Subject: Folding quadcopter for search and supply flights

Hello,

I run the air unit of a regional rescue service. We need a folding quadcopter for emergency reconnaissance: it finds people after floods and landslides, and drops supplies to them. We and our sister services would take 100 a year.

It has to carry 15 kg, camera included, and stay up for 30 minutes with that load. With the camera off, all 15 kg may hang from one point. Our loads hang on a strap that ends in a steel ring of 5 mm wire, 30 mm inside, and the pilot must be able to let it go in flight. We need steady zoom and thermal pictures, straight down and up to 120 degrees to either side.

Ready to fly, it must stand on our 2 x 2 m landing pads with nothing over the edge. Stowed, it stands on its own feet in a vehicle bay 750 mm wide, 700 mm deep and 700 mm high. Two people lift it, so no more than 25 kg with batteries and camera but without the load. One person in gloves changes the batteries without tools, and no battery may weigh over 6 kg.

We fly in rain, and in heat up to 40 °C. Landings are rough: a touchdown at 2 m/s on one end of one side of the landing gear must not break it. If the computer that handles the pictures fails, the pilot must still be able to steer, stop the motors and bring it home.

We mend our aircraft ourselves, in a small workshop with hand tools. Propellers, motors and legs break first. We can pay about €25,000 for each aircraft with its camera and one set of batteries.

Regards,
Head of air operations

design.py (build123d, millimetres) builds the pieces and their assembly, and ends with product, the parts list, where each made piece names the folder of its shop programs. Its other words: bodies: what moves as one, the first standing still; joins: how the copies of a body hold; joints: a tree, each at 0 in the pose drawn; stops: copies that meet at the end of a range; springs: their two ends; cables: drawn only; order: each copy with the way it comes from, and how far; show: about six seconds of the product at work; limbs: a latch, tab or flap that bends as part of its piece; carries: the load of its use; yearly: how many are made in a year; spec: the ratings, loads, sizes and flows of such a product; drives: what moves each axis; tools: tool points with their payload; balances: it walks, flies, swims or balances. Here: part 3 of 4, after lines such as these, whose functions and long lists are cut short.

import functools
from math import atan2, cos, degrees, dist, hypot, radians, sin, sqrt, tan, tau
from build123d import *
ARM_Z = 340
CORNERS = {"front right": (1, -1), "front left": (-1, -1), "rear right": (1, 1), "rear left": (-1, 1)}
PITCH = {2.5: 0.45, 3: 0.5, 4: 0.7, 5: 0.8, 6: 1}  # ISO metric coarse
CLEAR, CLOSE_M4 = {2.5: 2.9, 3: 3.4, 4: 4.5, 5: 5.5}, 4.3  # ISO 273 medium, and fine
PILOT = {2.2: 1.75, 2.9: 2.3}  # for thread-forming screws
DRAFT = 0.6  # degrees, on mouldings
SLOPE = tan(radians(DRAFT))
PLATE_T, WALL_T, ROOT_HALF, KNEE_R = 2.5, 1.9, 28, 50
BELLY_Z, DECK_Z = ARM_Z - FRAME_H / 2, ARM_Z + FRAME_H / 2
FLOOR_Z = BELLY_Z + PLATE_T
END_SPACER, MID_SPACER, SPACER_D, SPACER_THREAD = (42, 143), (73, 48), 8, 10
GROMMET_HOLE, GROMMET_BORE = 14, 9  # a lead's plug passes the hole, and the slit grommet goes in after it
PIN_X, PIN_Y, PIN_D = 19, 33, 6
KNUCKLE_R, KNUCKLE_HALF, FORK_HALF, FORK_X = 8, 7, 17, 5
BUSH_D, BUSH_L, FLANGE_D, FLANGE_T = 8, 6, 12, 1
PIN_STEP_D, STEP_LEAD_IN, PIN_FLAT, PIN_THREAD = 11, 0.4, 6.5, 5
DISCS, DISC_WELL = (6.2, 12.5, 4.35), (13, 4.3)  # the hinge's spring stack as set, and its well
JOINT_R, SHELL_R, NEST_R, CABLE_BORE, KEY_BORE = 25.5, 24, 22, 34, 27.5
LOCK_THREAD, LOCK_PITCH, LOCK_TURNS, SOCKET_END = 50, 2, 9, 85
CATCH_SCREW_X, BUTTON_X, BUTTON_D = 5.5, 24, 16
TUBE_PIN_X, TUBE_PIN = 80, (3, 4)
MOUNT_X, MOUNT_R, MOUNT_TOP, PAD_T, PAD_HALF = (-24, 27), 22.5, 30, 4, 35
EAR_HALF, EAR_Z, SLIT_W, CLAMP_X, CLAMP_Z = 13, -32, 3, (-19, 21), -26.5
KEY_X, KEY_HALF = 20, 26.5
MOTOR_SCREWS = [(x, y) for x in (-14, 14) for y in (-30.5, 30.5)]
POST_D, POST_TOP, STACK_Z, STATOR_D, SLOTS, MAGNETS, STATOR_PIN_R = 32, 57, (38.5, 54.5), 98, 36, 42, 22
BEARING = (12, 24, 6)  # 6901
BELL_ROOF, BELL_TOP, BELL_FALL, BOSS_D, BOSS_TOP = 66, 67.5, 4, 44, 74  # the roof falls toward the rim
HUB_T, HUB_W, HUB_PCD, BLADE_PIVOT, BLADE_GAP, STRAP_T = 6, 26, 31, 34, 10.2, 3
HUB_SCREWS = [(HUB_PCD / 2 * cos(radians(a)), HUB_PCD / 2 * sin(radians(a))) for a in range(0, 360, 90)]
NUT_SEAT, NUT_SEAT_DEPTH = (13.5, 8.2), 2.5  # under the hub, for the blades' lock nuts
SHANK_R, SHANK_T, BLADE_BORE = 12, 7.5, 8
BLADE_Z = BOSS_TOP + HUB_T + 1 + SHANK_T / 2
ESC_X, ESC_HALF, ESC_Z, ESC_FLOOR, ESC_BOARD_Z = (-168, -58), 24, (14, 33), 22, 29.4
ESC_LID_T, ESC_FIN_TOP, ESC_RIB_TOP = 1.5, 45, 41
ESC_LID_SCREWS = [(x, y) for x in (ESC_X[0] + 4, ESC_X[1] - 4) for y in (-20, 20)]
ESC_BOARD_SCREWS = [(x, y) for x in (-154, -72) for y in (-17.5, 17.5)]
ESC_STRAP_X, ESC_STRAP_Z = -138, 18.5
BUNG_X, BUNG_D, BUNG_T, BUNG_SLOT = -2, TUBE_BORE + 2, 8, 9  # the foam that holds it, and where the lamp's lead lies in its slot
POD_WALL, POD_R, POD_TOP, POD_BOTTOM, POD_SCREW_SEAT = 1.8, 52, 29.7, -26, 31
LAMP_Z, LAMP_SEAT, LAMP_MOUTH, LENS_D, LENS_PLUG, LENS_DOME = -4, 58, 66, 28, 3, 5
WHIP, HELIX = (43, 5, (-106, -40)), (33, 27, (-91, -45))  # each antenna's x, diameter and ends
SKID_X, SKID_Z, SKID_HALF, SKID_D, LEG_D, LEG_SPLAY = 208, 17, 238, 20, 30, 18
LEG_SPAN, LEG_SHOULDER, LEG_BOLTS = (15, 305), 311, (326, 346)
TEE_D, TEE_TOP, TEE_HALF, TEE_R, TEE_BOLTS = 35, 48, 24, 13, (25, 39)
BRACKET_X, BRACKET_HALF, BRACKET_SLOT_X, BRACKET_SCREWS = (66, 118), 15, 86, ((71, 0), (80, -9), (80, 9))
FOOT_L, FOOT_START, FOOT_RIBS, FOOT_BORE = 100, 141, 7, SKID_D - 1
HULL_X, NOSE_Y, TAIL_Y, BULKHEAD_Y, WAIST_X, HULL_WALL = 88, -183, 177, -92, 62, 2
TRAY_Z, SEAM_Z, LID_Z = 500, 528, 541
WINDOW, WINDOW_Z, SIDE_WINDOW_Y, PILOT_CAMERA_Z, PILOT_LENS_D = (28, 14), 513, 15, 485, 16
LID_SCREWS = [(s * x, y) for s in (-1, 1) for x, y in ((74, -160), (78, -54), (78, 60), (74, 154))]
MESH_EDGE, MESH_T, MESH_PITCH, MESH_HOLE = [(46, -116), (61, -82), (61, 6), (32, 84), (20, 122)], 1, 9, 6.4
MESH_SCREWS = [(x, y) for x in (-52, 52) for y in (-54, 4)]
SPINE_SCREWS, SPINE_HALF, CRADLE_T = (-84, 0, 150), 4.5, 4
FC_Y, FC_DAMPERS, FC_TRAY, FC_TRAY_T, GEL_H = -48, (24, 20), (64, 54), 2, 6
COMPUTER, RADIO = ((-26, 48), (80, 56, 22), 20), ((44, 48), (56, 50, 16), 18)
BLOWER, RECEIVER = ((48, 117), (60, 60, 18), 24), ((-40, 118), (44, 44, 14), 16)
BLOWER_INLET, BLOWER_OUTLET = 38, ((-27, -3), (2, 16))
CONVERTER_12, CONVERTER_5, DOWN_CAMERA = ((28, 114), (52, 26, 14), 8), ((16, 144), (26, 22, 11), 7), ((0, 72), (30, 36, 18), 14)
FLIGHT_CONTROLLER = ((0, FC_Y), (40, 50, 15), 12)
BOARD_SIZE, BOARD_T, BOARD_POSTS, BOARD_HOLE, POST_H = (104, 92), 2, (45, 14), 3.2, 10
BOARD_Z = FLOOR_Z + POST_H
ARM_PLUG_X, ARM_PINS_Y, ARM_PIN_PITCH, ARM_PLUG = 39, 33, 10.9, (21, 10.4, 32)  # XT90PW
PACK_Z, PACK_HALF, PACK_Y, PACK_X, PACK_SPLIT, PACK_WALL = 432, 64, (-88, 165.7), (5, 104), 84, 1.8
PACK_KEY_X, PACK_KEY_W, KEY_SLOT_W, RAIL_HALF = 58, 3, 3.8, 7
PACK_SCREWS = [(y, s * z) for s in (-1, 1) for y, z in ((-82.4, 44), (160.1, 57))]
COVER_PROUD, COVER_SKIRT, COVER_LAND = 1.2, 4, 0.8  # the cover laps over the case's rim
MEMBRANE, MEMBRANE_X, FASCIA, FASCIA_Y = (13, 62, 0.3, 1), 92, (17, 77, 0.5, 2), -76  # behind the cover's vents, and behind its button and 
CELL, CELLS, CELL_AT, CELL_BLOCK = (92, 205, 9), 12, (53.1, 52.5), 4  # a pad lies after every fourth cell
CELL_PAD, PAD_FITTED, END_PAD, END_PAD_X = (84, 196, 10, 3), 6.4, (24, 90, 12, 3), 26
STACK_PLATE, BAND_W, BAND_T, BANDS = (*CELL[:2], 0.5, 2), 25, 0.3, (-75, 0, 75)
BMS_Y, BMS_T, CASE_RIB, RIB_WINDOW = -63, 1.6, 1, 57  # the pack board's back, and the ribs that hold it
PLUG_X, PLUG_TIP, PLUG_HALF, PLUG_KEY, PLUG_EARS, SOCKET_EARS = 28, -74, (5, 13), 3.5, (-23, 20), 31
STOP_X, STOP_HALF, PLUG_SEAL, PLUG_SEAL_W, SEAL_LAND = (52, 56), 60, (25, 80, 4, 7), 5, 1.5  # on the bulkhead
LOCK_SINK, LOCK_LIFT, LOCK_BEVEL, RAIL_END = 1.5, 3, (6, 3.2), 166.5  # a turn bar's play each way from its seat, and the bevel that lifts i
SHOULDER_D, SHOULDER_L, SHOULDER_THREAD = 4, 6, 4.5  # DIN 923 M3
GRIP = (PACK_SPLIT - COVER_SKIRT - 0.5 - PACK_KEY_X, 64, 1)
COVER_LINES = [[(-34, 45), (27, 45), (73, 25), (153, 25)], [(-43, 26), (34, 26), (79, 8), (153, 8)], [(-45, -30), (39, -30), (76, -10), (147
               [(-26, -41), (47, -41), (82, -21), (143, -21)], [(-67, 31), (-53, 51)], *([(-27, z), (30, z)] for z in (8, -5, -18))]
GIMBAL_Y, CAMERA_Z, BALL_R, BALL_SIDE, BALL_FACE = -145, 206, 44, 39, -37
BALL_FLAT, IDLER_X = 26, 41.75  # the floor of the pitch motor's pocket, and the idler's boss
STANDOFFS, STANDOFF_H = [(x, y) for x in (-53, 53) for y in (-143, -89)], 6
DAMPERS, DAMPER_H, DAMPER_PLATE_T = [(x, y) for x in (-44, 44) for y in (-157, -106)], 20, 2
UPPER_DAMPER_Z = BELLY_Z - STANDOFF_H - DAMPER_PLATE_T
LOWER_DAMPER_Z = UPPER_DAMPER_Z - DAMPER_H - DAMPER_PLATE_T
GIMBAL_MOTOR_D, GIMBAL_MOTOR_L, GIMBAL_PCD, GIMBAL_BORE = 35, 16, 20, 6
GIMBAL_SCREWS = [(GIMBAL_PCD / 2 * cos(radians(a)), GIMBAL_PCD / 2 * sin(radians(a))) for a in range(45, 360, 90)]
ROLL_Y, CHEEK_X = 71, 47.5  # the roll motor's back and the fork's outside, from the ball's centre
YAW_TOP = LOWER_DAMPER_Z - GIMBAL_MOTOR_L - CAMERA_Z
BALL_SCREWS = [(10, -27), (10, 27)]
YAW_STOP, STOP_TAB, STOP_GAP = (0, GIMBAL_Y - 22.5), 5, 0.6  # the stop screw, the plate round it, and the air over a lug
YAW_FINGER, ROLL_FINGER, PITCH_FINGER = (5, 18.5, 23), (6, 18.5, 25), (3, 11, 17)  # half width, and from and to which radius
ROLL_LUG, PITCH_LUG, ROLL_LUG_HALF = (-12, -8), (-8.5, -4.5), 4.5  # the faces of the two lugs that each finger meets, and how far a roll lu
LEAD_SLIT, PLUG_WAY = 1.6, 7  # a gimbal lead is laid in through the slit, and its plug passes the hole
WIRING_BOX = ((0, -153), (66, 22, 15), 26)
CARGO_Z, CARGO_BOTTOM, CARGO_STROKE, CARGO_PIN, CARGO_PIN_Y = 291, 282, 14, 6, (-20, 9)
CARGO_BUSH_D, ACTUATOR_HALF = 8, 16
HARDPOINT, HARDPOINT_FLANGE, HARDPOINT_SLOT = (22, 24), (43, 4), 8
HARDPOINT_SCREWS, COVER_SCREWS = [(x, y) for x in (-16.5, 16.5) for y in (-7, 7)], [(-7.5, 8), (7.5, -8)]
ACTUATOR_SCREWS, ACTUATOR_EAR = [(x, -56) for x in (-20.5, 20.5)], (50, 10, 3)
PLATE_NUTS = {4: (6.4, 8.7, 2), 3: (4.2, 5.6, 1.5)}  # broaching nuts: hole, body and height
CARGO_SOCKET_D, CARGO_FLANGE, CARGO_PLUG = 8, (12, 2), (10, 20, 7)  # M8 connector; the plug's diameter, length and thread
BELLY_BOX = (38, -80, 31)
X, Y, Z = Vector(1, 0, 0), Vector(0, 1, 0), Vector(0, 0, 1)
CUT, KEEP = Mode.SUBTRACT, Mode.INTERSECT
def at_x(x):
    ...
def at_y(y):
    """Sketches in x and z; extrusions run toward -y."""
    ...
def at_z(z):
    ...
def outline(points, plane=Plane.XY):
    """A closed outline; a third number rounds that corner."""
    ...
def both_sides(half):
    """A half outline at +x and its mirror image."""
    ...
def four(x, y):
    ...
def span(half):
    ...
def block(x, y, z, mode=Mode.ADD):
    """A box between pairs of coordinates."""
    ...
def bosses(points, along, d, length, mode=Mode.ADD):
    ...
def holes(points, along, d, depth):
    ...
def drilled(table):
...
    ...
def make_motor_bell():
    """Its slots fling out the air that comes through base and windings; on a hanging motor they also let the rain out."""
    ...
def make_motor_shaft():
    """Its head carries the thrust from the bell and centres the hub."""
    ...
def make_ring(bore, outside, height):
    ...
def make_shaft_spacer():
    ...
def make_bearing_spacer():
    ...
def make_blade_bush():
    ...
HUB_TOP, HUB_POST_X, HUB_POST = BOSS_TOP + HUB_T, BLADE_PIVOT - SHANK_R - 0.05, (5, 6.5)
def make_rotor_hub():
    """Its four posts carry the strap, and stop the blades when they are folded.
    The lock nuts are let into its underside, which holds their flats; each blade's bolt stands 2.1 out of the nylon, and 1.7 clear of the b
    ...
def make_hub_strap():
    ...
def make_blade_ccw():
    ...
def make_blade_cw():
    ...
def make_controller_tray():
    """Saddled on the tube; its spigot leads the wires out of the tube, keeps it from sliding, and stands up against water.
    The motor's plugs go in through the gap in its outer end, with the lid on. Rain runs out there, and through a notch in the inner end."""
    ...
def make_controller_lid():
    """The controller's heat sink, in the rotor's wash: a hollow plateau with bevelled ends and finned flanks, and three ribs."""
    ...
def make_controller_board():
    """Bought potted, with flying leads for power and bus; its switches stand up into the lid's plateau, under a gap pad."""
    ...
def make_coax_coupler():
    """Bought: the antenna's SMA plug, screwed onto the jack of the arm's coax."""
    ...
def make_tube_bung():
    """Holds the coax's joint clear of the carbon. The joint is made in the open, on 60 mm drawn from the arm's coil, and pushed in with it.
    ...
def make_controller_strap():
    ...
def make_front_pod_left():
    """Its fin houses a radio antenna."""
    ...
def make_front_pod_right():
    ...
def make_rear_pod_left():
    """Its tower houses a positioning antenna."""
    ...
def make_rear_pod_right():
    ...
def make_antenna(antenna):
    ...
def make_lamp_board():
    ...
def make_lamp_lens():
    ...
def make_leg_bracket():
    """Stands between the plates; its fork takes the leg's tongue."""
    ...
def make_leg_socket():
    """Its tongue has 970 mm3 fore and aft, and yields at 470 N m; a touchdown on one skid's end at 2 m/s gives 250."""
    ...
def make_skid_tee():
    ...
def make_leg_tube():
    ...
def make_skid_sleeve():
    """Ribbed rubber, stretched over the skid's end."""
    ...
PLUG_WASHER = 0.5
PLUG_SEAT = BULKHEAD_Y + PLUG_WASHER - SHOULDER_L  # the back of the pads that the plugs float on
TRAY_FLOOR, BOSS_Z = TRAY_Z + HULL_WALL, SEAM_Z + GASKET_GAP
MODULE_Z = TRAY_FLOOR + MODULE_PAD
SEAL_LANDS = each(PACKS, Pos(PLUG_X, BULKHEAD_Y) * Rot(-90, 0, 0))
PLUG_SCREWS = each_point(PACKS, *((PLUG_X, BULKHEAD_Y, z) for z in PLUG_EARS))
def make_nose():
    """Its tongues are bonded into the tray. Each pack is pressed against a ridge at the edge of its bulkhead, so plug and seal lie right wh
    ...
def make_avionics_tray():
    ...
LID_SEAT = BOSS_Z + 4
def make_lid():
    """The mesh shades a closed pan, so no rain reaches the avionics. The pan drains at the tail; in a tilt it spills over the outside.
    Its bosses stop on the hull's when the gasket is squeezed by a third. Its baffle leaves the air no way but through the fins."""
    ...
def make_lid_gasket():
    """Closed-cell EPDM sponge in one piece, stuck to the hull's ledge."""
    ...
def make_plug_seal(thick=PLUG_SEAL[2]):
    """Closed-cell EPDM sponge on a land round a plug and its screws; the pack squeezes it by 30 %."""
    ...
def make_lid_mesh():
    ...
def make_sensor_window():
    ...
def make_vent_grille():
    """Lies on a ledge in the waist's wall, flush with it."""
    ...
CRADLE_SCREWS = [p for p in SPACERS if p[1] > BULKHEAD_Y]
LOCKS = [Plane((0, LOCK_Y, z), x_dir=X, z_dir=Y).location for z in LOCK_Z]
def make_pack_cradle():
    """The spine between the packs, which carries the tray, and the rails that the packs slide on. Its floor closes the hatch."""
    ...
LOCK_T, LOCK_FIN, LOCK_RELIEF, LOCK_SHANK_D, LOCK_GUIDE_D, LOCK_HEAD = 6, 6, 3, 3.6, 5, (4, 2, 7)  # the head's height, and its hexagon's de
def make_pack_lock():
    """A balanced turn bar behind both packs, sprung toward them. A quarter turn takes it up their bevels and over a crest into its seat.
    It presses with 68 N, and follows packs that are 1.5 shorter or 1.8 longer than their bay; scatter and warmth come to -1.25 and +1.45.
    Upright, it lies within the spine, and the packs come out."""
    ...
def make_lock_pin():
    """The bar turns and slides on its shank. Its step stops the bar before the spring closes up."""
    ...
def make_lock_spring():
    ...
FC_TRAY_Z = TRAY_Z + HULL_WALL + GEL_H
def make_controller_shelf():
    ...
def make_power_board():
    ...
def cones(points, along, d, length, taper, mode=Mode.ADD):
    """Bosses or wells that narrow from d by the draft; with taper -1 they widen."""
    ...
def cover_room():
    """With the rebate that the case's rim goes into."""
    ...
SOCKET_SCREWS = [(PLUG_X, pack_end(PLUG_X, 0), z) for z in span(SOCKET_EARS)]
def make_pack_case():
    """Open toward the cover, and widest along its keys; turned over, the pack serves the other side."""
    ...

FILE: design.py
def cover_body(wall):
    """Its edges are bevelled, and its front corners cut away."""
    (y0, y1), x1, inset = PACK_Y, PACK_X[1] - 1.2 * wall, wall - COVER_PROUD
    rows = [(PACK_SPLIT - COVER_SKIRT, 0, 0), (PACK_SPLIT + 2, 0.15, 0.3), (x1 - 3, 0.7, 12), (x1, 3.4, 13)]
    rings = []
    for x, bevel, cut in rows:
        z = PACK_HALF - inset - bevel
        side = [(y0 + inset + bevel / 2, z - cut), (-52, z), (y1 - inset - bevel, z)]
        rings.append([(x, y, h) for y, h in [*side, *((y, -h) for y, h in reversed(side))]])
    return faceted(rings)


COVER_SEAT = PACK_SPLIT + 4


def cover_vents():
    with BuildSketch(at_y(PACK_Y[0] + 3)) as vents:
        with Locations((MEMBRANE_X, 0)):
            with GridLocations(0, 7.4, 1, 8):
                SlotOverall(9, 3)
    return vents.sketch


def make_pack_cover():
    """Its skirt is set over the case's rim in silicone. A membrane closes its vents, and a film the openings for button and lamps."""
    face = PACK_X[1] - 0.8
    with BuildPart() as cover:
        add(cover_body(0))
        add(cover_room(), mode=CUT)
        holes([(PACK_SPLIT, y, z) for y, z in PACK_SCREWS], X, 3.2, 25)
        cones([(COVER_SEAT, y, z) for y, z in PACK_SCREWS], X, 5.8, 25, -1, CUT)
        for line in COVER_LINES:
            extrude(outline([*((y, z - 1.3) for y, z in line), *((y, z + 1.3) for y, z in reversed(line))], at_x(face)), 1, mode=CUT)
        block((face, PACK_X[1]), (-54, -52), span(54), CUT)
        with BuildSketch(at_x(PACK_X[1] - 3)):  # the button's and the four charge lamps' openings
            with Locations([(FASCIA_Y, z) for z in (14, -2, -18, -34)]):
                SlotOverall(13, 4.4)
            with Locations((FASCIA_Y, 30)):
                RectangleRounded(13, 10, 3)
        extrude(amount=4, mode=CUT)
        extrude(cover_vents(), 5, mode=CUT)
    return cover.part


def make_cell():
    """A pouch cell with its two tabs."""
    with BuildPart() as cell:
        Box(*CELL)
        for x in span(22):
            block((x - 12, x + 12), (BMS_Y - CELL_AT[1], -CELL[1] / 2), span(0.3))
    return cell.part


def make_flat(width, length, thick, corner):
    with BuildPart() as flat:
        with BuildSketch():
            RectangleRounded(width, length, corner)
        extrude(amount=thick)
    return flat.part


STACK_HALF = CELLS * CELL[2] / 2 + PAD_FITTED


def make_stack_band():
    """Wound on while a press holds the stack at its height. The three bands carry the pads' 200 N, so the case carries none of it:
    the stack keeps its size, 0.3 to 1.1 clear of the walls, and the cells swell into the pads, which have room for a tenth."""
    inside = CELL[0], 2 * (STACK_HALF + STACK_PLATE[2])
    with BuildPart() as band:
        with BuildSketch(at_y(0)):
            RectangleRounded(*(size + 2 * BAND_T for size in inside), BAND_T)
            Rectangle(*inside, mode=CUT)
        extrude(amount=BAND_W / 2, both=True)
    return band.part


def make_stack_plate():
    return make_flat(*STACK_PLATE)


def make_pack_fascia():
    """Smoked film: the lamps shine through it, and it gives under a finger onto the board's button."""
    return make_flat(*FASCIA)


def make_cell_pad():
    return make_flat(*CELL_PAD)


def make_end_pad():
    return make_flat(*END_PAD)


def make_pack_grip():
    return make_flat(*GRIP, 2)


def plug_section(y, play):
    """One edge is bevelled, so that plug and socket go together one way only. Plus lies outboard."""
    wide, high = (half + play for half in PLUG_HALF)
    return Pos(PLUG_X, 0) * outline([(-wide, -high), (wide, -high), (wide, high - PLUG_KEY), (wide - PLUG_KEY, high), (-wide, high)], at_y(y))


SOCKET_EAR_T = 8


def make_pack_board():
    """Bought: joins the tabs in series, and carries fuse, switch, button, lamps and the pack's socket.
    It stands in the case's slot, and the socket's ears are screwed to the front wall, so the tabs carry no force."""
    front = BMS_Y - BMS_T
    face = [(x, PACK_Y[0] + PACK_WALL - 0.1 + SLOPE * (PACK_SPLIT - x)) for x in (PLUG_X - 8, PLUG_X + 8)]
    with BuildPart() as board:
        for end, half in ((96, RIB_WINDOW), (PACK_SPLIT, RIB_WINDOW + 4)):
            block((PACK_X[0] + PACK_WALL + 0.1, end), (front, BMS_Y), span(half))
        for back, half in ((front, 16), (face[0][1] + SOCKET_EAR_T, SOCKET_EARS + 4.5)):
            extrude(outline([*face, *((x, back) for x, _ in reversed(face))]), half, both=True)
        extrude(plug_section(PLUG_TIP + 1, 0.15), 15, mode=CUT)
        holes(SOCKET_SCREWS, Y, 3, SOCKET_EAR_T + 3)
        block((46, 78), (BMS_Y - 6, front), span(40))
        block((90, 96), (-72, front), span(37))
        block((94, 101), (-82, -69), span(37))
    return board.part


PLUG_EAR_T, PLUG_BACK = 5.5, PLUG_SEAT - 10


def make_pack_plug():
    """Bought; it floats on two shoulder screws. Their uneven places let it into each side one way up only, the left one turned over like its pack."""
    with BuildPart() as plug:
        extrude(plug_section(PLUG_TIP, 0), PLUG_TIP - PLUG_SEAT)
        chamfer(plug.faces().sort_by(Axis.Y)[-1].edges(), 1.5)
        block((PLUG_X - 8, PLUG_X + 8), (PLUG_SEAT - PLUG_EAR_T, PLUG_SEAT), (PLUG_EARS[0] - 4.5, PLUG_EARS[1] + 4.5))
        block((PLUG_X - 7, PLUG_X + 7), (PLUG_BACK, PLUG_SEAT), span(15))
        holes([(PLUG_X, PLUG_SEAT, z) for z in PLUG_EARS], -Y, 3, PLUG_EAR_T)
    return plug.part


# ================================================================ Gimbal

UPPER_DAMPER_HOLES = [(STANDOFFS + DAMPERS, CLEAR[3]), ([GIMBAL_LEAD], GROMMET_HOLE)]
LOWER_DAMPER_HOLES = [(DAMPERS + WIRING_BOX_SCREWS + [YAW_STOP], CLEAR[3]), ([(x, GIMBAL_Y + y) for x, y in GIMBAL_SCREWS], CLEAR[2.5]), ([(0, GIMBAL_Y)], 13)]


def damper_plate(edge, table):
    with BuildPart() as plate:
        extrude(outline(both_sides(edge)), DAMPER_PLATE_T)
        for points, d in table:
            holes(lifted(points, 0), Z, d, DAMPER_PLATE_T)
    return plate.part


def make_upper_damper_plate():
    return damper_plate([(52, -164, 5), (60, -152, 5), (60, -82, 6)], UPPER_DAMPER_HOLES)


def make_lower_damper_plate():
    front = -166
    tab = [(STOP_TAB, YAW_STOP[1] - STOP_TAB, 4), (2 * STOP_TAB, front, 4)]
    return damper_plate([*tab, (52, front, 8), (52, -150, 4), (42, -146, 5), (42, -118, 5), (52, -113, 4), (52, -98, 7), (36, -98, 5), (26, -122, 8)], LOWER_DAMPER_HOLES)


DAMPER_THREAD = 5


def make_gimbal_damper():
    """Bought: a hollow ball between two tapped necks, as it hangs under load. On four of them the gimbal swings at 11 Hz, a quarter of the rotors' speed."""
    with BuildPart() as damper:
        with Locations((0, 0, DAMPER_H / 2)):
            Sphere(7)
            Sphere(6, mode=CUT)
        holes([(0, 0, DAMPER_H / 2)], X, 1.5, 7)
        for z, along in ((0, Z), (DAMPER_H, -Z)):
            bosses([(0, 0, z)], along, 8, DAMPER_THREAD + 1)
            holes([(0, 0, z)], along, 3, DAMPER_THREAD)
    return damper.part


def make_gimbal_stator():
    with BuildPart() as stator:
        turn_z([(5, 0), (GIMBAL_MOTOR_D / 2, 0), (GIMBAL_MOTOR_D / 2, 6), (5, 6)])
        holes(lifted(GIMBAL_SCREWS, 0), Z, 2.5, 5)
    return stator.part


def make_gimbal_rotor():
    r, top = GIMBAL_MOTOR_D / 2, GIMBAL_MOTOR_L
    with BuildPart() as rotor:
        turn_z([(GIMBAL_BORE / 2, 0.5), (4.97, 0.5), (4.97, 6.05), (6, 6.05), (6, 6.5), (r, 6.5), (r, top - 0.6), (r - 0.6, top), (GIMBAL_BORE / 2, top)])
        holes(lifted(GIMBAL_SCREWS, top), -Z, 2.5, 5)
    return rotor.part


YAW_HEAD, ROLL_PAD, FORK_PAD, SCREW_GRIP = 11, 10, 8, 4
YAW_CHANNEL = [(0, YAW_TOP - 5), (39, YAW_TOP - 5), (ROLL_Y + 5, 29), (ROLL_Y + 5, 0)]
FORK_CHANNEL = [(0, ROLL_Y - GIMBAL_MOTOR_L - 4.5), (22, ROLL_Y - GIMBAL_MOTOR_L - 4.5), (44.8, 27), (44.8, 0)]


def band(line, width):
    """A strip of that width along a line of straights."""
    with BuildSketch() as sketch:
        for a, b in zip(line, line[1:]):
            with Locations(((a[0] + b[0]) / 2, (a[1] + b[1]) / 2)):
                SlotCenterToCenter(hypot(b[0] - a[0], b[1] - a[1]), width, rotation=degrees(atan2(b[1] - a[1], b[0] - a[0])))
    return sketch.sketch


def motor_seat(place):
    """Sunk holes for a gimbal motor's screws, and the mouth of its cable way; z points into the piece."""
    along = way(place, Z)
    holes([point(place, x, y, 0) for x, y in GIMBAL_SCREWS], along, CLEAR[2.5], SCREW_GRIP)
    holes([point(place, x, y, SCREW_GRIP) for x, y in GIMBAL_SCREWS], along, 5.2, 8)
    holes([point(place, 0, 0, 0)], along, 13, 4.2)

def make_yaw_arm():
    low, back = YAW_TOP - YAW_HEAD, ROLL_Y + ROLL_PAD
    with BuildPart() as arm:
        extrude(outline([(0, low), (37, low, 6), (ROLL_Y, 26, 6), (ROLL_Y, 0), (back, 0), (back, 32, 14), (42, YAW_TOP - 0.5, 14), (0, YAW_TOP - 0.5)], at_x(0)), 10, both=True)
        bosses([(0, 0, low)], Z, GIMBAL_MOTOR_D + 1, YAW_HEAD)
        bosses([(0, ROLL_Y, 0)], Y, GIMBAL_MOTOR_D + 1, ROLL_PAD)
        block(span(YAW_FINGER[0]), YAW_FINGER[1:], (low, YAW_TOP + GIMBAL_MOTOR_L - STOP_GAP))
        block(span(ROLL_FINGER[0]), (ROLL_Y - GIMBAL_MOTOR_L + STOP_GAP, ROLL_Y), ROLL_FINGER[1:])
        extrude(at_x(0) * band(YAW_CHANNEL, 4.4), 2.2, both=True, mode=CUT)
        extrude(outline([*YAW_CHANNEL, (0, 0)], at_x(0)), LEAD_SLIT / 2, both=True, mode=CUT)
        holes([(0, 0, low)], Z, PLUG_WAY, YAW_HEAD)
        motor_seat(aim((0, 0, YAW_TOP), -Z))
        motor_seat(aim((0, ROLL_Y, 0), Y))
    return arm.part


IDLER_BUSH = (4.05, 6, 5.5)


def make_roll_fork():
    back, motor = ROLL_Y - GIMBAL_MOTOR_L, BALL_FLAT + GIMBAL_MOTOR_L
    with BuildPart() as fork:
        outer = both_sides([(CHEEK_X, 0), (CHEEK_X, 31, 10), (25, back - 0.5, 10)])
        inner = both_sides([(motor, -1), (motor, 22), (38.5, 28, 4), (19, back - FORK_PAD, 8)])
        extrude(outline(outer), 9, both=True)
        extrude(outline(inner), 9, both=True, mode=CUT)
        bosses([(0, back, 0)], -Y, GIMBAL_MOTOR_D, FORK_PAD)
        for s in (1, -1):
            bosses([(s * motor, 0, 0)], s * X, GIMBAL_MOTOR_D + 1, CHEEK_X - motor)
            block([s * r for r in ROLL_FINGER[1:]], (back - ROLL_LUG_HALF, back + ROLL_LUG_HALF), ROLL_LUG)
        block((-motor, -BALL_SIDE - STOP_GAP), PITCH_FINGER[1:], span(PITCH_FINGER[0]))
        extrude(band(FORK_CHANNEL, 3.2), 2, both=True, mode=CUT)
        extrude(outline([*FORK_CHANNEL, (0, 0)]), LEAD_SLIT / 2, both=True, mode=CUT)
        holes([(0, back, 0)], -Y, PLUG_WAY, FORK_PAD)
        motor_seat(aim((0, back, 0), -Y))
        motor_seat(aim((motor, 0, 0), X))
        holes([(-CHEEK_X, 0, 0)], X, IDLER_BUSH[1] + 0.2, IDLER_BUSH[2])
    return fork.part


def ball_slice(r, x0, x1, face):
    with BuildPart() as ball:
        Sphere(r, rotation=(0, 90, 0))
        block((x0, x1), (face, r + 1), span(r + 1), KEEP)
    return ball.part


def ball_half(side):
    """Half of the camera's shell; a groove behind its face holds the core's front plate."""
    with BuildPart() as half:
        add(ball_slice(BALL_R, 0, side * BALL_SIDE, BALL_FACE))
        add(ball_slice(BALL_R - 2, -side, side * (BALL_SIDE - 2), BALL_FACE + 5.5), mode=CUT)
        holes([(0, BALL_FACE, 0)], Y, 40, 6)
        holes([(0, BALL_FACE + 1.9, 0)], Y, 44.2, 2.2)
        bosses([(0, y, z) for y, z in BALL_SCREWS], side * X, 8, 28.5)
    return half.part


def make_right_camera_shell():
    with BuildPart() as shell:
        add(ball_half(1))
        bosses([(BALL_FLAT - SCREW_GRIP, 0, 0)], X, GIMBAL_MOTOR_D + 5, BALL_SIDE - BALL_FLAT + SCREW_GRIP)
        holes([(BALL_FLAT, 0, 0)], X, GIMBAL_MOTOR_D + 1.5, BALL_R)
        holes([(0, y, z) for y, z in BALL_SCREWS], X, PILOT[2.2], 9)
        holes([(BALL_FLAT, y, z) for y, z in GIMBAL_SCREWS], -X, CLEAR[2.5], SCREW_GRIP)
        holes([(BALL_FLAT, 0, 0)], -X, 8, SCREW_GRIP)
    return shell.part


def make_left_camera_shell():
    with BuildPart() as shell:
        add(ball_half(-1))
        bosses([(-IDLER_X, 0, 0)], X, 10, 7)
        for s in (1, -1):
            block((STOP_GAP - BALL_FLAT - GIMBAL_MOTOR_L, -BALL_SIDE), PITCH_LUG, [s * r for r in PITCH_FINGER[1:]])
        holes([(-IDLER_X, 0, 0)], X, 4, 7)
        holes([(0, y, z) for y, z in BALL_SCREWS], -X, 2.5, 3)
        holes([(-3, y, z) for y, z in BALL_SCREWS], -X, 4.8, BALL_R)
    return shell.part


def make_camera_core():
    """Bought: zoom camera, thermal camera and rangefinder behind one plate."""
    face = BALL_FACE + 2
    with BuildPart() as core:
        bosses([(0, face, 0)], Y, 44, 2)
        block(span(13), (face + 2, 24), span(14))
        for x, z, d in ((0, 6, 23), (-7, -12, 10), (7.5, -12, 8)):
            bosses([(x, face, z)], -Y, d, 2.5)
            holes([(x, face - 2.5, z)], Y, d - 3, 2)
    return core.part


# ================================================================ Cargo release

HARDPOINT_HOLES = [*(plain((x, y, BELLY_Z), -Z, CLEAR[4], HARDPOINT_FLANGE[1]) for x, y in HARDPOINT_SCREWS),
                   *(tapped((x, y, CARGO_BOTTOM), Z, 3, 7) for x, y in COVER_SCREWS)]
CARGO_PIN_BORE, CARGO_SLOT_TOP = reamed((0, -HARDPOINT[1] / 2, CARGO_Z), Y, CARGO_BUSH_D, HARDPOINT[1]), CARGO_Z + 11
CHEEK_T = (HARDPOINT[1] - HARDPOINT_SLOT) / 2


def make_hardpoint():
    """A clevis; the load's ring hangs on the pin across its slot. The pin runs in a lined bush in each cheek.
    Clevis and actuator are screwed from below into nuts that stay in the plate, and the actuator unplugs there: the frame stays shut."""
    with BuildPart() as clevis:
        block(span(HARDPOINT_FLANGE[0] / 2), span(HARDPOINT[1] / 2), (BELLY_Z - HARDPOINT_FLANGE[1], BELLY_Z))
        block(span(HARDPOINT[0] / 2), span(HARDPOINT[1] / 2), (CARGO_BOTTOM, BELLY_Z))
        block(span(HARDPOINT[0]), span(HARDPOINT_SLOT / 2), (CARGO_BOTTOM, CARGO_SLOT_TOP), CUT)
        drilled([CARGO_PIN_BORE, *HARDPOINT_HOLES])
    return clevis.part


CARGO_PIN_L, CARGO_PIN_R, CARGO_PIN_TIP = CARGO_PIN_Y[1] - CARGO_PIN_Y[0], CARGO_PIN / 2 - 0.03, 0.8
CARGO_PIN_HOLE = tapped((0, 0, 0), Z, 3, 7)


def make_cargo_pin():
    with BuildPart() as pin:
        turn_z([(0, 0), (CARGO_PIN_R, 0), (CARGO_PIN_R, CARGO_PIN_L - CARGO_PIN_TIP), (CARGO_PIN_R - CARGO_PIN_TIP, CARGO_PIN_L), (0, CARGO_PIN_L)])
        drilled([CARGO_PIN_HOLE])
    return pin.part


def make_actuator_case():
    with BuildPart() as case:
        block(span(ACTUATOR_HALF), (-76, -36), (CARGO_Z - 7, BELLY_Z))
        holes([(0, -36, CARGO_Z)], -Y, 5.1, 12 + CARGO_STROKE)
        (width, length, thick), (_, y) = ACTUATOR_EAR, ACTUATOR_SCREWS[0]
        block(span(width / 2), (y - length / 2, y + length / 2), (BELLY_Z - thick, BELLY_Z))
        holes(lifted(ACTUATOR_SCREWS, BELLY_Z), -Z, CLEAR[3], thick)
    return case.part


CARGO_SEAT, CARGO_SOCKET_TOP = -CARGO_FLANGE[1], PLATE_T + 7


def make_cargo_socket():
    r, flange, tip = CARGO_SOCKET_D / 2, CARGO_FLANGE[0] / 2, CARGO_SEAT - CARGO_PLUG[2]
    return make_turned([(0, tip), (r, tip), (r, CARGO_SEAT), (flange, CARGO_SEAT), (flange, 0), (r, 0), (r, CARGO_SOCKET_TOP), (0, CARGO_SOCKET_TOP)])


def make_cargo_plug():
    d, length, depth = CARGO_PLUG
    return make_turned([(0, -length), (d / 4, -length), (d / 2, 6 - length), (d / 2, 0), (CARGO_SOCKET_D / 2, 0), (CARGO_SOCKET_D / 2, -depth - 1), (0, -depth - 1)])


def make_actuator_rod():
    with BuildPart() as rod:
        bosses([(0, CARGO_PIN_Y[0], CARGO_Z)], -Y, 5, 28)
        bosses([(0, CARGO_PIN_Y[0], CARGO_Z)], Y, 3, 5)
    return rod.part


def make_belly_cover():
    half, y0, y1 = BELLY_BOX
    with BuildPart() as cover:
        extrude(outline(both_sides([(half, y0, 8), (half, y1, 8)]), at_z(CARGO_BOTTOM - 1.8)), BELLY_Z - CARGO_BOTTOM + 1.6)
        chamfer(cover.faces().sort_by(Axis.Z)[0].edges(), 1.2)
        extrude(outline(both_sides([(half - 1.6, y0 + 1.6, 6.4), (half - 1.6, y1 - 1.6, 6.4)]), at_z(CARGO_BOTTOM)), BELLY_Z - CARGO_BOTTOM, mode=CUT)
        block(span(24), span(HARDPOINT_SLOT / 2), (CARGO_BOTTOM - 2, CARGO_BOTTOM), CUT)
        holes(lifted(COVER_SCREWS, CARGO_BOTTOM), -Z, CLEAR[3], 2)
    return cover.part


# ================================================================ Bought parts

def hexagon(flats, z):
    with BuildSketch(at_z(z)) as sketch:
        RegularPolygon(flats / 2, 6, major_radius=False)
    return sketch.sketch


def make_screw(name):
    standard, size = name.split()
    d, length = map(float, size.lstrip("M").split("x"))
    shank = [(0, -length), (0.38 * d, -length), (d / 2, 0.12 * d - length)]
    if standard == "ISO4762":
        r, top = {3: 2.75, 4: 3.5, 6: 5}[d], d
        head = [(d / 2, 0), (r, 0), (r, 0.9 * top), (0.9 * r, top)]
    elif standard == "ISO10642":
        top, head = 0, [(d / 2, -0.62 * d), (1.12 * d, 0)]
    else:
        r, top = 0.95 * d, (0.83 if standard == "TAPPING" else 0.55) * d
        head = [(d / 2, 0), (r, 0), (r, 0.2 * top), (0.8 * r, 0.65 * top), (0.45 * r, top)]
    with BuildPart() as screw:
        turn_z([*shank, *head, (0, top)])
        extrude(hexagon(0.6 * d, top), -0.4 * d, mode=CUT)
    return screw.part


def make_nut(d):
    flats, steel, height = {3: (5.5, 2.4, 4), 4: (7, 3.2, 5), 5: (8, 4.7, 6.2), 6: (10, 5.2, 7), CARGO_SOCKET_D: (13, 4, 4)}[d]
    with BuildPart() as nut:
        extrude(hexagon(flats, 0), steel)
        bosses([(0, 0, 0)], Z, 0.92 * flats, height)
        holes([(0, 0, 0)], Z, d, height)
    return nut.part


def make_plate_nut(d):
    # its shank's teeth stand 0.4 over the hole and cut their own way; they are drawn as a round 0.09 over it
    hole, body, height = PLATE_NUTS[d]
    return make_turned([(d / 2, -1.5), (hole / 2 + 0.045, -1.5), (hole / 2 + 0.045, 0), (body / 2, 0), (body / 2, height), (d / 2, height)])


def make_turned(profile):
    with BuildPart() as piece:
        turn_z(profile)
    return piece.part


def make_insert():
    return make_turned([(1.5, -5), (2, -5), (2, 0), (1.5, 0)])


def make_shoulder_screw():
    tip = -SHOULDER_L - SHOULDER_THREAD
    with BuildPart() as screw:
        turn_z([(0, tip), (1.5, tip), (1.5, -SHOULDER_L), (SHOULDER_D / 2, -SHOULDER_L), (SHOULDER_D / 2, 0), (3.5, 0), (3.5, 1.8), (0, 1.8)])
        block(span(4), span(0.4), (0.9, 1.8), CUT)
    return screw.part


def make_grommet():
    r, bore = GROMMET_HOLE / 2, GROMMET_BORE / 2
    return make_turned([(bore, -1.5), (r, -1.5), (r + 0.8, 0), (r, 0), (r, PLATE_T), (r + 1.2, PLATE_T), (r + 1.2, PLATE_T + 1.5), (bore, PLATE_T + 1.5)])


def make_hinge_bush():
    bore, outside = PIN_D / 2 + 0.02, BUSH_D / 2 + 0.01
    return make_turned([(bore, -BUSH_L), (outside, -BUSH_L), (outside, 0), (FLANGE_D / 2, 0), (FLANGE_D / 2, FLANGE_T), (bore + 0.5, FLANGE_T), (bore, FLANGE_T - 0.5)])


def make_cargo_bush():
    bore, outside = CARGO_PIN / 2 + 0.01, CARGO_BUSH_D / 2 + 0.01
    return make_turned([(bore, 0), (outside - 0.3, 0), (outside, 0.6), (outside, CHEEK_T - 0.6), (outside - 0.3, CHEEK_T), (bore, CHEEK_T)])


def make_dowel(d, length):
    return make_turned([(0, 0), (d / 2, 0), (d / 2, length), (0, length)])


def make_post(d, height):
    """Tapped M3 from both ends."""
    with BuildPart() as post:
        bosses([(0, 0, 0)], Z, d, height)
        holes([(0, 0, 0)], Z, 3, min(6, height / 2))
        holes([(0, 0, height)], -Z, 3, min(6, height / 2))
    return post.part


def make_standoff():
    with BuildPart() as standoff:
        extrude(hexagon(5.5, 0), STANDOFF_H)
        bosses([(0, 0, STANDOFF_H)], Z, 3, 7)
        holes([(0, 0, 0)], Z, 3, 5)
    return standoff.part


def make_module(module, fins=0, bore=0):
    """A bought box with two tapped holes underneath; a top with fins fore and aft, or a round mouth below."""
    _, (width, length, height), half = module
    with BuildPart() as box:
        add(make_flat(width, length, height, 2))
        for k in range(fins):
            x = (k + 0.5) * width / fins - width / 2
            block((x - 0.3 * width / fins, x + 0.3 * width / fins), span(length / 2), (max(8, 0.45 * height), height), CUT)
        if bore:
            holes([(0, 0, 0)], Z, bore, 2)
        holes([(0, y, 0) for y in span(half)], Z, 3, 7)
    return box.part


def make_blower():
    """Draws from above, and blows aft."""
    (_, length, height), (across, up) = BLOWER[1], BLOWER_OUTLET
    with BuildPart() as blower:
        add(make_module(BLOWER))
        holes([(0, 0, height)], -Z, BLOWER_INLET, height - up[0])
        block(across, (0, length / 2), up, CUT)
    return blower.part


def make_wiring_box():
    with BuildPart() as box:
        add(make_flat(*WIRING_BOX[1], 2))
        block(span(13), (-8, WIRING_BOX[1][1] / 2), (0, 8), CUT)  # clears the yaw motor's screws
        holes([(x, 0, 0) for x in span(WIRING_BOX[2])], Z, 3, 7)
    return box.part


def make_pilot_camera():
    with BuildPart() as camera:
        block(span(9.5), (0, 18), span(9))
        bosses([(0, 0, 0)], -Y, PILOT_LENS_D, 5)
        holes([(0, -5, 0)], Y, 11, 1)
    return camera.part


def make_power_socket(width, height, length):
    """A keyed socket with its plug in it, on the board's edge."""
    with BuildPart() as socket:
        extrude(outline([(-width / 2, 0), (width / 2, 0), (width / 2, 0.7 * height), (width / 2 - 0.3 * height, height), (-width / 2, height)], at_y(10)), length)
    return socket.part


# ================================================================ Assembly

def upright(points, z):
    return [Pos(x, y, z) for x, y in points]


def hanging(points, z):
    return [aim((x, y, z), -Z) for x, y in points]


def leg_bolt(leg, along, side):
    """On the bracket's front (-1) or rear face."""
    return aim(Vector(point(leg, 0, 0, along)) + side * BRACKET_HALF * Y, side * Y)


FLIP_X, FLIP_Y = Rot(180, 0, 0), Rot(0, 180, 0)
MIDDLE = Pos(0, 0, ARM_Z)
CELL_Z = [(k + 0.5) * CELL[2] + k // CELL_BLOCK * PAD_FITTED - STACK_HALF for k in range(CELLS)]
PAD_Z = [(CELL_Z[k - 1] + CELL_Z[k] - CELL_PAD[2]) / 2 for k in range(CELL_BLOCK, CELLS, CELL_BLOCK)]  # pads and seals are drawn at their free thickness
BOARD_TOP, BOARD_EDGE = BOARD_Z + BOARD_T, BOARD_SIZE[1] / 2
ARM_PLUGS = [Pos(sx * ARM_PLUG_X, sy * BOARD_EDGE, BOARD_TOP) * Rot(0, 0, 0 if sy < 0 else 180) for sx, sy in CORNERS.values()]
IDLER = CAMERA * aim((-IDLER_X, 0, 0), -X)
MEMBRANE_PLACE = Pos(PACK_SPLIT, PACK_Y[0] + COVER_LAND) * Rot(0, 0, DRAFT) * Pos(MEMBRANE_X - PACK_SPLIT, 0) * Rot(-90, 0, 0)
FASCIA_PLACE = Plane((PACK_X[1] - 1.2 * PACK_WALL - FASCIA[2], FASCIA_Y, 0), x_dir=Y, z_dir=X).location
SKID_ENDS = [aim((0, s * FOOT_START, 0), s * Y) for s in (-1, 1)]

# Screws that go into tapped metal get medium threadlocker; all lock nuts have a nylon insert.
SCREWS = {
    "Frame screw": "ISO7380 M4x10", "Root key screw": "ISO7380 M4x10", "Nose screw": "ISO7380 M4x12", "Cradle screw": "ISO10642 M4x14",
    "Catch screw": "ISO7380 M3x10", "Clamp screw": "ISO7380 M4x25", "Motor screw": "ISO4762 M4x10", "Pod screw": "ISO7380 M4x12",
    "Shaft screw": "ISO7380 M5x10", "Hub screw": "ISO4762 M4x14", "Blade bolt": "ISO7380 M5x25",
    "Controller lid screw": "TAPPING 2.9x9.5", "Strap screw": "TAPPING 2.9x9.5", "Controller board screw": "TAPPING 2.2x6.5",
    "Leg bolt": "ISO4762 M6x40", "Tee bolt": "ISO4762 M4x45", "Hardpoint screw": "ISO7380 M4x10", "Belly screw": "ISO7380 M3x8",
    "Post screw": "ISO7380 M3x6", "Tray screw": "ISO7380 M3x10", "Shelf screw": "ISO7380 M3x8",
    "Spine screw": "TAPPING 2.9x13", "Socket screw": "ISO7380 M3x8", "Mesh screw": "TAPPING 2.9x6.5",
    "Lid screw": "ISO7380 M3x8", "Pack screw": "TAPPING 2.9x13", "Damper screw": "ISO7380 M3x6", "Yaw screw": "ISO7380 M2.5x6",
    "Stop screw": "ISO4762 M3x8", "Gimbal screw": "ISO7380 M2.5x8", "Shell screw": "TAPPING 2.2x9.5"}

if __name__ == "__main__":
    def copies(part, places):
        return [place * part for place in places]

    def screws(name, places):
        return copies(make_screw(SCREWS[name]), places)

    assembly = Compound(children=[
        Pos(0, 0, BELLY_Z) * make_lower_plate(),  # Lower plate-1
        Pos(0, 0, DECK_Z - PLATE_T) * make_upper_plate(),  # Upper plate-1
        *copies(make_end_wall(), each([MIDDLE], *SIDES)),  # End wall
        *copies(make_side_wall(), each([MIDDLE], *SIDES, FLIP_X, FLIP_Y)),  # Side wall
        *copies(make_frame_spacer(), upright(SPACERS, FLOOR_Z)),  # Frame spacer
        *copies(make_root_block(), ARMS),  # Root block
        *screws("Frame screw", hanging(SPACERS + LEG_SCREWS + ROOT_SCREWS, BELLY_Z) + upright(LEG_SCREWS + ROOT_SCREWS, DECK_Z)),  # Frame screw
        *screws("Root key screw", hanging(ROOT_KEYS, BELLY_Z) + upright(ROOT_KEYS, DECK_Z)),  # Root key screw
        *copies(make_grommet(), upright([GIMBAL_LEAD], BELLY_Z) + upright([GIMBAL_LEAD], UPPER_DAMPER_Z)),  # Grommet
        Pos(0, 0, BOARD_Z) * make_power_board(),  # Power board-1
        *copies(make_post(6, POST_H), upright(four(*BOARD_POSTS), FLOOR_Z)),  # Board post
        *screws("Post screw", hanging(four(*BOARD_POSTS), BELLY_Z) + upright(four(*BOARD_POSTS), BOARD_TOP)),  # Post screw
        *copies(make_power_socket(*ARM_PLUG), ARM_PLUGS),  # Arm power plug
        *copies(make_module(CONVERTER_12, fins=7), upright([c[0] for c in CONVERTERS_12], FLOOR_Z)),  # Converter 12 V
        *copies(make_module(CONVERTER_5), upright([c[0] for c in CONVERTERS_5], FLOOR_Z)),  # Converter 5 V
        Pos(*DOWN_CAMERA[0], FLOOR_Z) * make_module(DOWN_CAMERA, bore=16),  # Landing camera-1
        *screws("Belly screw", hanging(BELLY_MODULE_SCREWS, BELLY_Z) + hanging(ACTUATOR_SCREWS, BELLY_Z - ACTUATOR_EAR[2])
                + hanging(COVER_SCREWS, CARGO_BOTTOM - 1.8)),  # Belly screw

        *copies(make_hinge_root(), HINGES),  # Hinge root
        *copies(make_hinge_socket(), HINGES),  # Hinge socket
        *copies(make_hinge_bush(), each(HINGES, *(aim((PIN_X, PIN_Y, s * KNUCKLE_HALF), s * Z) for s in (1, -1)))),  # Hinge bush
        *copies(make_hinge_pin(), each(HINGES, Pos(PIN_X, PIN_Y))),  # Hinge pin
        *copies(make_ring(*DISCS), each(HINGES, Pos(PIN_X, PIN_Y, WELL_Z))),  # Hinge spring
        *copies(make_ring(5.3, 10, 1), each(HINGES, Pos(PIN_X, PIN_Y, WELL_Z + DISCS[2]))),  # Hinge washer
        *copies(make_nut(PIN_THREAD), each(HINGES, Pos(PIN_X, PIN_Y, HINGE_NUT_Z))),  # Hinge nut
        *copies(make_lock_sleeve(), HINGES),  # Lock sleeve
        *copies(make_sleeve_catch(), HINGES),  # Sleeve catch
        *screws("Catch screw", each(HINGES, aim((CATCH_SCREW_X, -CATCH_SEAT, 0), -Y))),  # Catch screw
        *copies(make_arm_tube(), ARMS),  # Arm tube
        *copies(make_dowel(*TUBE_PIN), each(ARMS, *(aim((TUBE_PIN_X, s * NEST_R, 0), -s * Y) for s in (1, -1)))),  # Tube pin
        *copies(make_coax_coupler(), MOTORS),  # Coax coupler
        *copies(make_tube_bung(), each(MOTORS, Plane((BUNG_X, 0, 0), x_dir=-Y, z_dir=X).location)),  # Tube bung

        *copies(make_controller_tray(), MOTORS),  # Controller tray
        *copies(make_controller_board(), MOTORS),  # Controller board
        *screws("Controller board screw", each(MOTORS, *upright(ESC_BOARD_SCREWS, ESC_BOARD_Z + 1.6))),  # Controller board screw
        *copies(make_controller_lid(), MOTORS),  # Controller lid
        *screws("Controller lid screw", each(MOTORS, *upright(ESC_LID_SCREWS, ESC_Z[1] + ESC_LID_T))),  # Controller lid screw
        *copies(make_controller_strap(), MOTORS),  # Controller strap
        *screws("Strap screw", each(MOTORS, *(aim((ESC_STRAP_X, s * (ESC_HALF + 2.3), ESC_STRAP_Z), s * Y) for s in (1, -1)))),  # Strap screw

        *copies(make_motor_mount(), MOTORS),  # Motor mount
        *screws("Clamp screw", each(MOTORS, *(aim((x, -EAR_HALF, CLAMP_Z), -Y) for x in CLAMP_X))),  # Clamp screw
        *copies(make_motor_base(), MOTORS),  # Motor base
        *screws("Motor screw", each(MOTORS, *hanging(MOTOR_SCREWS, MOUNT_TOP - PAD_T))),  # Motor screw
        *copies(make_ring(16.4, BEARING[1], BEARING[2]), each(MOTORS, *(Pos(0, 0, z) for z in BEARING_Z))),  # Bearing outer ring
        *copies(make_ring(BEARING[0], 15.8, BEARING[2]), each(MOTORS, *(Pos(0, 0, z) for z in BEARING_Z))),  # Bearing inner ring
        *copies(make_dowel(3, 12), each(MOTORS, Pos(0, STATOR_PIN_R, MOUNT_TOP))),  # Stator pin
        *copies(make_stator(), MOTORS),  # Stator
        *copies(make_magnet_ring(), ROTORS),  # Magnet ring
        *copies(make_motor_bell(), ROTORS),  # Motor bell
        *copies(make_motor_shaft(), ROTORS),  # Motor shaft
        *copies(make_shaft_spacer(), each(ROTORS, Pos(0, 0, POST_TOP))),  # Shaft spacer
        *copies(make_bearing_spacer(), each(ROTORS, Pos(0, 0, BEARING_Z[0] + BEARING[2]))),  # Bearing spacer
        *copies(make_ring(5.3, 15, 1.2), each(ROTORS, Pos(0, 0, MOUNT_TOP - 1.2))),  # Shaft washer
        *screws("Shaft screw", each(ROTORS, aim((0, 0, MOUNT_TOP - 1.2), -Z))),  # Shaft screw

        *copies(make_rotor_hub(), ROTORS),  # Rotor hub
        *screws("Hub screw", each(ROTORS, *upright(HUB_SCREWS, HUB_TOP))),  # Hub screw
        *copies(make_blade_bush(), each(PIVOTS, Pos(0, 0, HUB_TOP))),  # Blade bush
        *copies(make_ring(8.2, 20, 1), each(PIVOTS, Pos(0, 0, HUB_TOP), Pos(0, 0, BLADE_Z + SHANK_T / 2))),  # Blade washer
        *copies(make_ring(8.4, 16, 0.5), each(PIVOTS, Pos(0, 0, HUB_TOP + BLADE_GAP - 0.5))),  # Blade spring washer
        *copies(make_blade_ccw(), BLADES[:2] + BLADES[6:]),  # Blade CCW
        *copies(make_blade_cw(), BLADES[2:6]),  # Blade CW
        *copies(make_hub_strap(), each(ROTORS, Pos(0, 0, HUB_TOP + BLADE_GAP))),  # Hub strap
        *screws("Blade bolt", each(PIVOTS, Pos(0, 0, HUB_TOP + BLADE_GAP + STRAP_T))),  # Blade bolt
        *copies(make_nut(5), each(PIVOTS, Pos(0, 0, BOSS_TOP + NUT_SEAT_DEPTH) * FLIP_X)),  # Blade nut

        *copies(make_front_pod_left(), MOTORS[:2]),  # Front pod left
        *copies(make_front_pod_right(), MOTORS[:2]),  # Front pod right
        *copies(make_rear_pod_left(), MOTORS[2:]),  # Rear pod left
        *copies(make_rear_pod_right(), MOTORS[2:]),  # Rear pod right
        *screws("Pod screw", each(MOTORS, *(aim((KEY_X, s * POD_SCREW_SEAT, 0), s * Y) for s in (1, -1)))),  # Pod screw
        *copies(make_lamp_board(), LAMPS),  # Lamp board
        *copies(make_lamp_lens(), each(LAMPS, Pos(0, 0, LAMP_MOUTH - LAMP_SEAT))),  # Lamp lens
        *copies(make_antenna(WHIP), MOTORS[:2]),  # Radio antenna
        *copies(make_antenna(HELIX), MOTORS[2:]),  # Positioning antenna

        *copies(make_leg_bracket(), each([MIDDLE], *SIDES)),  # Leg bracket
        *copies(make_leg_socket(), each(LEGS, Pos(0, 0, LEG_SHOULDER))),  # Leg socket
        *copies(make_leg_tube(), each(LEGS, Pos(0, 0, LEG_SPAN[0]))),  # Leg tube
        *copies(make_skid_tee(), LEGS),  # Skid tee
        *copies(make_ring(SKID_D - 3, SKID_D, 2 * SKID_HALF), each(LEGS, aim((0, -SKID_HALF, 0), Y))),  # Skid tube
        *copies(make_skid_sleeve(), each(LEGS, *SKID_ENDS)),  # Skid sleeve
        *screws("Leg bolt", [leg_bolt(leg, LEG_BOLTS[0], -1) for leg in LEGS]),  # Leg bolt
        *copies(make_turned([(0, -40), (3, -40), (3, 0), (8, 0), (8, 3), (5, 5), (0, 5)]),
                [leg_bolt(leg, LEG_BOLTS[1], -1) for leg in LEGS]),  # Leg thumb screw
        *copies(make_nut(6), [leg_bolt(leg, s, 1) for leg in LEGS for s in LEG_BOLTS]),  # Leg nut
        *screws("Tee bolt", each(LEGS, *(aim((0, -TEE_D / 2, z), -Y) for z in TEE_BOLTS))),  # Tee bolt
        *copies(make_nut(4), each(LEGS, *(aim((0, TEE_D / 2, z), Y) for z in TEE_BOLTS))),  # Tee nut

        Pos() * make_nose(),  # Nose-1
        Pos() * make_avionics_tray(),  # Avionics tray-1
        *screws("Nose screw", upright([(x, -END_SPACER[1]) for x in span(END_SPACER[0])], DECK_Z + 2.5)),  # Nose screw
        Pos() * make_pack_cradle(),  # Pack cradle-1
        *screws("Cradle screw", upright(CRADLE_SCREWS, DECK_Z + CRADLE_T)),  # Cradle screw
        *screws("Spine screw", upright([(0, y) for y in SPINE_SCREWS], TRAY_FLOOR)),  # Spine screw

        Pos() * make_lid(),  # Lid-1
        Pos(0, 0, SEAM_Z) * make_lid_gasket(),  # Lid gasket-1
        Pos(0, 0, LID_Z - MESH_T) * make_lid_mesh(),  # Lid mesh-1
        *screws("Mesh screw", upright(MESH_SCREWS, LID_Z)),  # Mesh screw
        *copies(make_insert(), upright(LID_SCREWS, BOSS_Z)),  # Lid insert
        *screws("Lid screw", upright(LID_SCREWS, LID_SEAT)),  # Lid screw
        *copies(make_sensor_window(), WINDOWS),  # Sensor window
        *copies(make_flat(36, 18, 9, 2), each(WINDOWS, Pos(0, 0, -9))),  # Obstacle sensor
        Pos(0, NOSE_Y + 5, PILOT_CAMERA_Z) * make_pilot_camera(),  # Pilot camera-1
        *copies(make_vent_grille(), [Pos(x, 0, 0) for x in span(WAIST_X - HULL_WALL / 2)]),  # Vent grille
        *copies(make_pack_plug(), PACKS),  # Pack plug
        *copies(make_ring(4.3, 8, PLUG_WASHER), [aim(at, Y) for at in PLUG_SCREWS]),  # Plug spring washer
        *copies(make_shoulder_screw(), [aim(at, Y) * Pos(0, 0, PLUG_WASHER) for at in PLUG_SCREWS]),  # Plug screw
        *copies(make_plug_seal(), each(SEAL_LANDS, Pos(0, 0, SEAL_LAND))),  # Plug seal
        *copies(make_flat(12, 12, GEL_H, 2), upright([(x, FC_Y + y) for x, y in four(*FC_DAMPERS)], TRAY_FLOOR)),  # Gel damper
        Pos(0, FC_Y, FC_TRAY_Z) * make_controller_shelf(),  # Controller shelf-1
        Pos(0, FC_Y, FC_TRAY_Z + FC_TRAY_T) * make_module(FLIGHT_CONTROLLER),  # Flight controller-1
        Pos(*COMPUTER[0], MODULE_Z) * make_module(COMPUTER, fins=16),  # Vision computer-1
        Pos(*BLOWER[0], MODULE_Z) * make_blower(),  # Blower-1
        Pos(*RADIO[0], MODULE_Z) * make_module(RADIO, fins=12),  # Radio-1
        Pos(*RECEIVER[0], MODULE_Z) * make_module(RECEIVER),  # Positioning receiver-1
        *screws("Tray screw", hanging(TRAY_MODULE_SCREWS, TRAY_Z)),  # Tray screw
        *screws("Shelf screw", hanging(module_screws(FLIGHT_CONTROLLER), FC_TRAY_Z)),  # Shelf screw

        *copies(make_pack_case(), PACKS),  # Pack case
        *copies(make_pack_cover(), PACKS),  # Pack cover
        *copies(make_flat(*MEMBRANE), each(PACKS, MEMBRANE_PLACE)),  # Vent membrane
        *copies(make_pack_fascia(), each(PACKS, FASCIA_PLACE)),  # Pack fascia
        *screws("Pack screw", each(PACKS, *(aim((COVER_SEAT, y, z), X) for y, z in PACK_SCREWS))),  # Pack screw
        *copies(make_cell(), each(PACKS, *(Pos(*CELL_AT, z) * Rot(0, 180 * (k % 2), 0) for k, z in enumerate(CELL_Z)))),  # Cell
        *copies(make_cell_pad(), each(PACKS, *(Pos(*CELL_AT, z) for z in PAD_Z))),  # Cell pad
        *copies(make_stack_plate(), each(PACKS, *(Pos(*CELL_AT, z) for z in (-STACK_HALF - STACK_PLATE[2], STACK_HALF)))),  # Stack plate
        *copies(make_stack_band(), each(PACKS, *(Pos(CELL_AT[0], CELL_AT[1] + y) for y in BANDS))),  # Stack band
        *copies(make_end_pad(), each(PACKS, Pos(END_PAD_X, CELL_AT[1] + CELL[1] / 2 + END_PAD[2] - 3, 0) * Rot(90, 0, 0))),  # End pad
        *copies(make_pack_board(), PACKS),  # Pack board
        *screws("Socket screw", each(PACKS, *(aim(at, -Y) for at in SOCKET_SCREWS))),  # Socket screw
        *copies(make_pack_grip(), each(PACKS, Pos(PACK_KEY_X, PACK_Y[0]) * Rot(0, 0, DRAFT) * Rot(90, 0, 0) * Pos(GRIP[0] / 2, 0, 0))),  # Pack grip
        *copies(make_pack_lock(), each(LOCKS, Pos(0, 0, LOCK_SINK))),  # Pack lock
        *copies(make_lock_spring(), each(LOCKS, Pos(0, 0, LOCK_SINK + LOCK_T))),  # Lock spring
        *copies(make_lock_pin(), LOCKS),  # Lock pin
        IDLER * Pos(0, 0, SHOULDER_L) * make_shoulder_screw(),  # Pivot screw-1
        *copies(make_insert(), [*LOCKS, IDLER]),  # Pivot insert

        *copies(make_standoff(), upright(STANDOFFS, BELLY_Z - STANDOFF_H)),  # Gimbal standoff
        *copies(make_nut(3), upright(STANDOFFS, FLOOR_Z)),  # Standoff nut
        Pos(0, 0, UPPER_DAMPER_Z) * make_upper_damper_plate(),  # Upper damper plate-1
        *copies(make_gimbal_damper(), upright(DAMPERS, UPPER_DAMPER_Z - DAMPER_H)),  # Gimbal damper
        Pos(0, 0, LOWER_DAMPER_Z) * make_lower_damper_plate(),  # Lower damper plate-1
        Pos(*WIRING_BOX[0], LOWER_DAMPER_Z + DAMPER_PLATE_T) * make_wiring_box(),  # Gimbal controller-1
        *screws("Damper screw", hanging(DAMPERS + WIRING_BOX_SCREWS, LOWER_DAMPER_Z) + upright(DAMPERS, UPPER_DAMPER_Z + DAMPER_PLATE_T)
                + hanging(STANDOFFS, UPPER_DAMPER_Z)),  # Damper screw
        *screws("Stop screw", hanging([YAW_STOP], LOWER_DAMPER_Z)),  # Stop screw
        Pos(*YAW_STOP, LOWER_DAMPER_Z + DAMPER_PLATE_T) * make_nut(3),  # Stop nut-1
        *copies(make_gimbal_stator(), GIMBAL_MOTORS),  # Gimbal stator
        *copies(make_gimbal_rotor(), GIMBAL_MOTORS),  # Gimbal rotor
        *screws("Yaw screw", each(GIMBAL_MOTORS[:1], *hanging(GIMBAL_SCREWS, -DAMPER_PLATE_T))),  # Yaw screw
        *screws("Gimbal screw", each(GIMBAL_MOTORS, *upright(GIMBAL_SCREWS, GIMBAL_MOTOR_L + SCREW_GRIP))
                + each(GIMBAL_MOTORS[1:], *hanging(GIMBAL_SCREWS, -SCREW_GRIP))),  # Gimbal screw
        CAMERA * make_yaw_arm(),  # Yaw arm-1
        CAMERA * make_roll_fork(),  # Roll fork-1
        CAMERA * aim((-CHEEK_X, 0, 0), X) * make_ring(*IDLER_BUSH),  # Idler bush-1
        CAMERA * make_right_camera_shell(),  # Right camera shell-1
        CAMERA * make_left_camera_shell(),  # Left camera shell-1
        CAMERA * make_camera_core(),  # Camera core-1
        *screws("Shell screw", each([CAMERA], *(aim((-3, y, z), -X) for y, z in BALL_SCREWS))),  # Shell screw

        Pos() * make_hardpoint(),  # Hardpoint-1
        *screws("Hardpoint screw", hanging(HARDPOINT_SCREWS, BELLY_Z - HARDPOINT_FLANGE[1])),  # Hardpoint screw
        *copies(make_plate_nut(4), upright(HARDPOINT_SCREWS, FLOOR_Z)),  # Hardpoint nut
        *copies(make_plate_nut(3), upright(ACTUATOR_SCREWS, FLOOR_Z)),  # Actuator nut
        Pos(*CARGO_LEAD, BELLY_Z) * make_cargo_socket(),  # Cargo socket-1
        Pos(*CARGO_LEAD, FLOOR_Z) * make_nut(CARGO_SOCKET_D),  # Cargo socket nut-1
        Pos(*CARGO_LEAD, BELLY_Z + CARGO_SEAT) * make_cargo_plug(),  # Cargo plug-1
        *copies(make_cargo_bush(), [aim((0, s * HARDPOINT_SLOT / 2, CARGO_Z), s * Y) for s in (1, -1)]),  # Cargo bush
        aim((0, CARGO_PIN_Y[0], CARGO_Z), Y) * make_cargo_pin(),  # Cargo pin-1
        Pos() * make_actuator_case(),  # Actuator case-1
        Pos() * make_actuator_rod(),  # Actuator rod-1
        Pos() * make_belly_cover(),  # Belly cover-1
    ])


# ================================================================ Product

BLACK, CARBON, GREY, PACK_GREY, ORANGE = "#1b1c1f paint", "#232427 plastic", "#b4b9bf paint", "#969b9b plastic", "#f4561e plastic"
ANODISED, STEEL = "#1e1f23 anodised aluminium", "stainless steel"
AL6061, AL7075 = "aluminium 6061-T6", "aluminium 7075-T6"
LAMINATE = "phenolic laminate"


def made(material, finish, *names, **more):
    return {name: {"folder": name.lower().replace(" ", "_"), "material": material, "finish": finish, **more} for name in names}


def bought(what, grams, finish, **more):
    return {"bought": what, "grams": grams, "finish": finish, **more}


def thread(male, d, start, end, pitch=None):
    return {"male": male, "d": d, "pitch": pitch or PITCH.get(d, LOCK_PITCH), "from": list(start), "to": list(end)}


def module_threads(module):
    return [thread(False, 3, (0, y, 0), (0, y, 7)) for y in span(module[2])]


def post_threads(height, depth):
    return [thread(False, 3, (0, 0, 0), (0, 0, depth)), thread(False, 3, (0, 0, height), (0, 0, height - depth))]


GIMBAL_MOTOR = "hollow-shaft gimbal motor 35 x 16, 12 V, with encoder and driver"
LIFT_MOTOR = "frameless outrunner motor 9816, 100 rpm/V, 48 V 3100 W"
ACTUATOR = "linear actuator 12 V, 300 N, 4 mm/s, 14 mm stroke, with CAN driver"
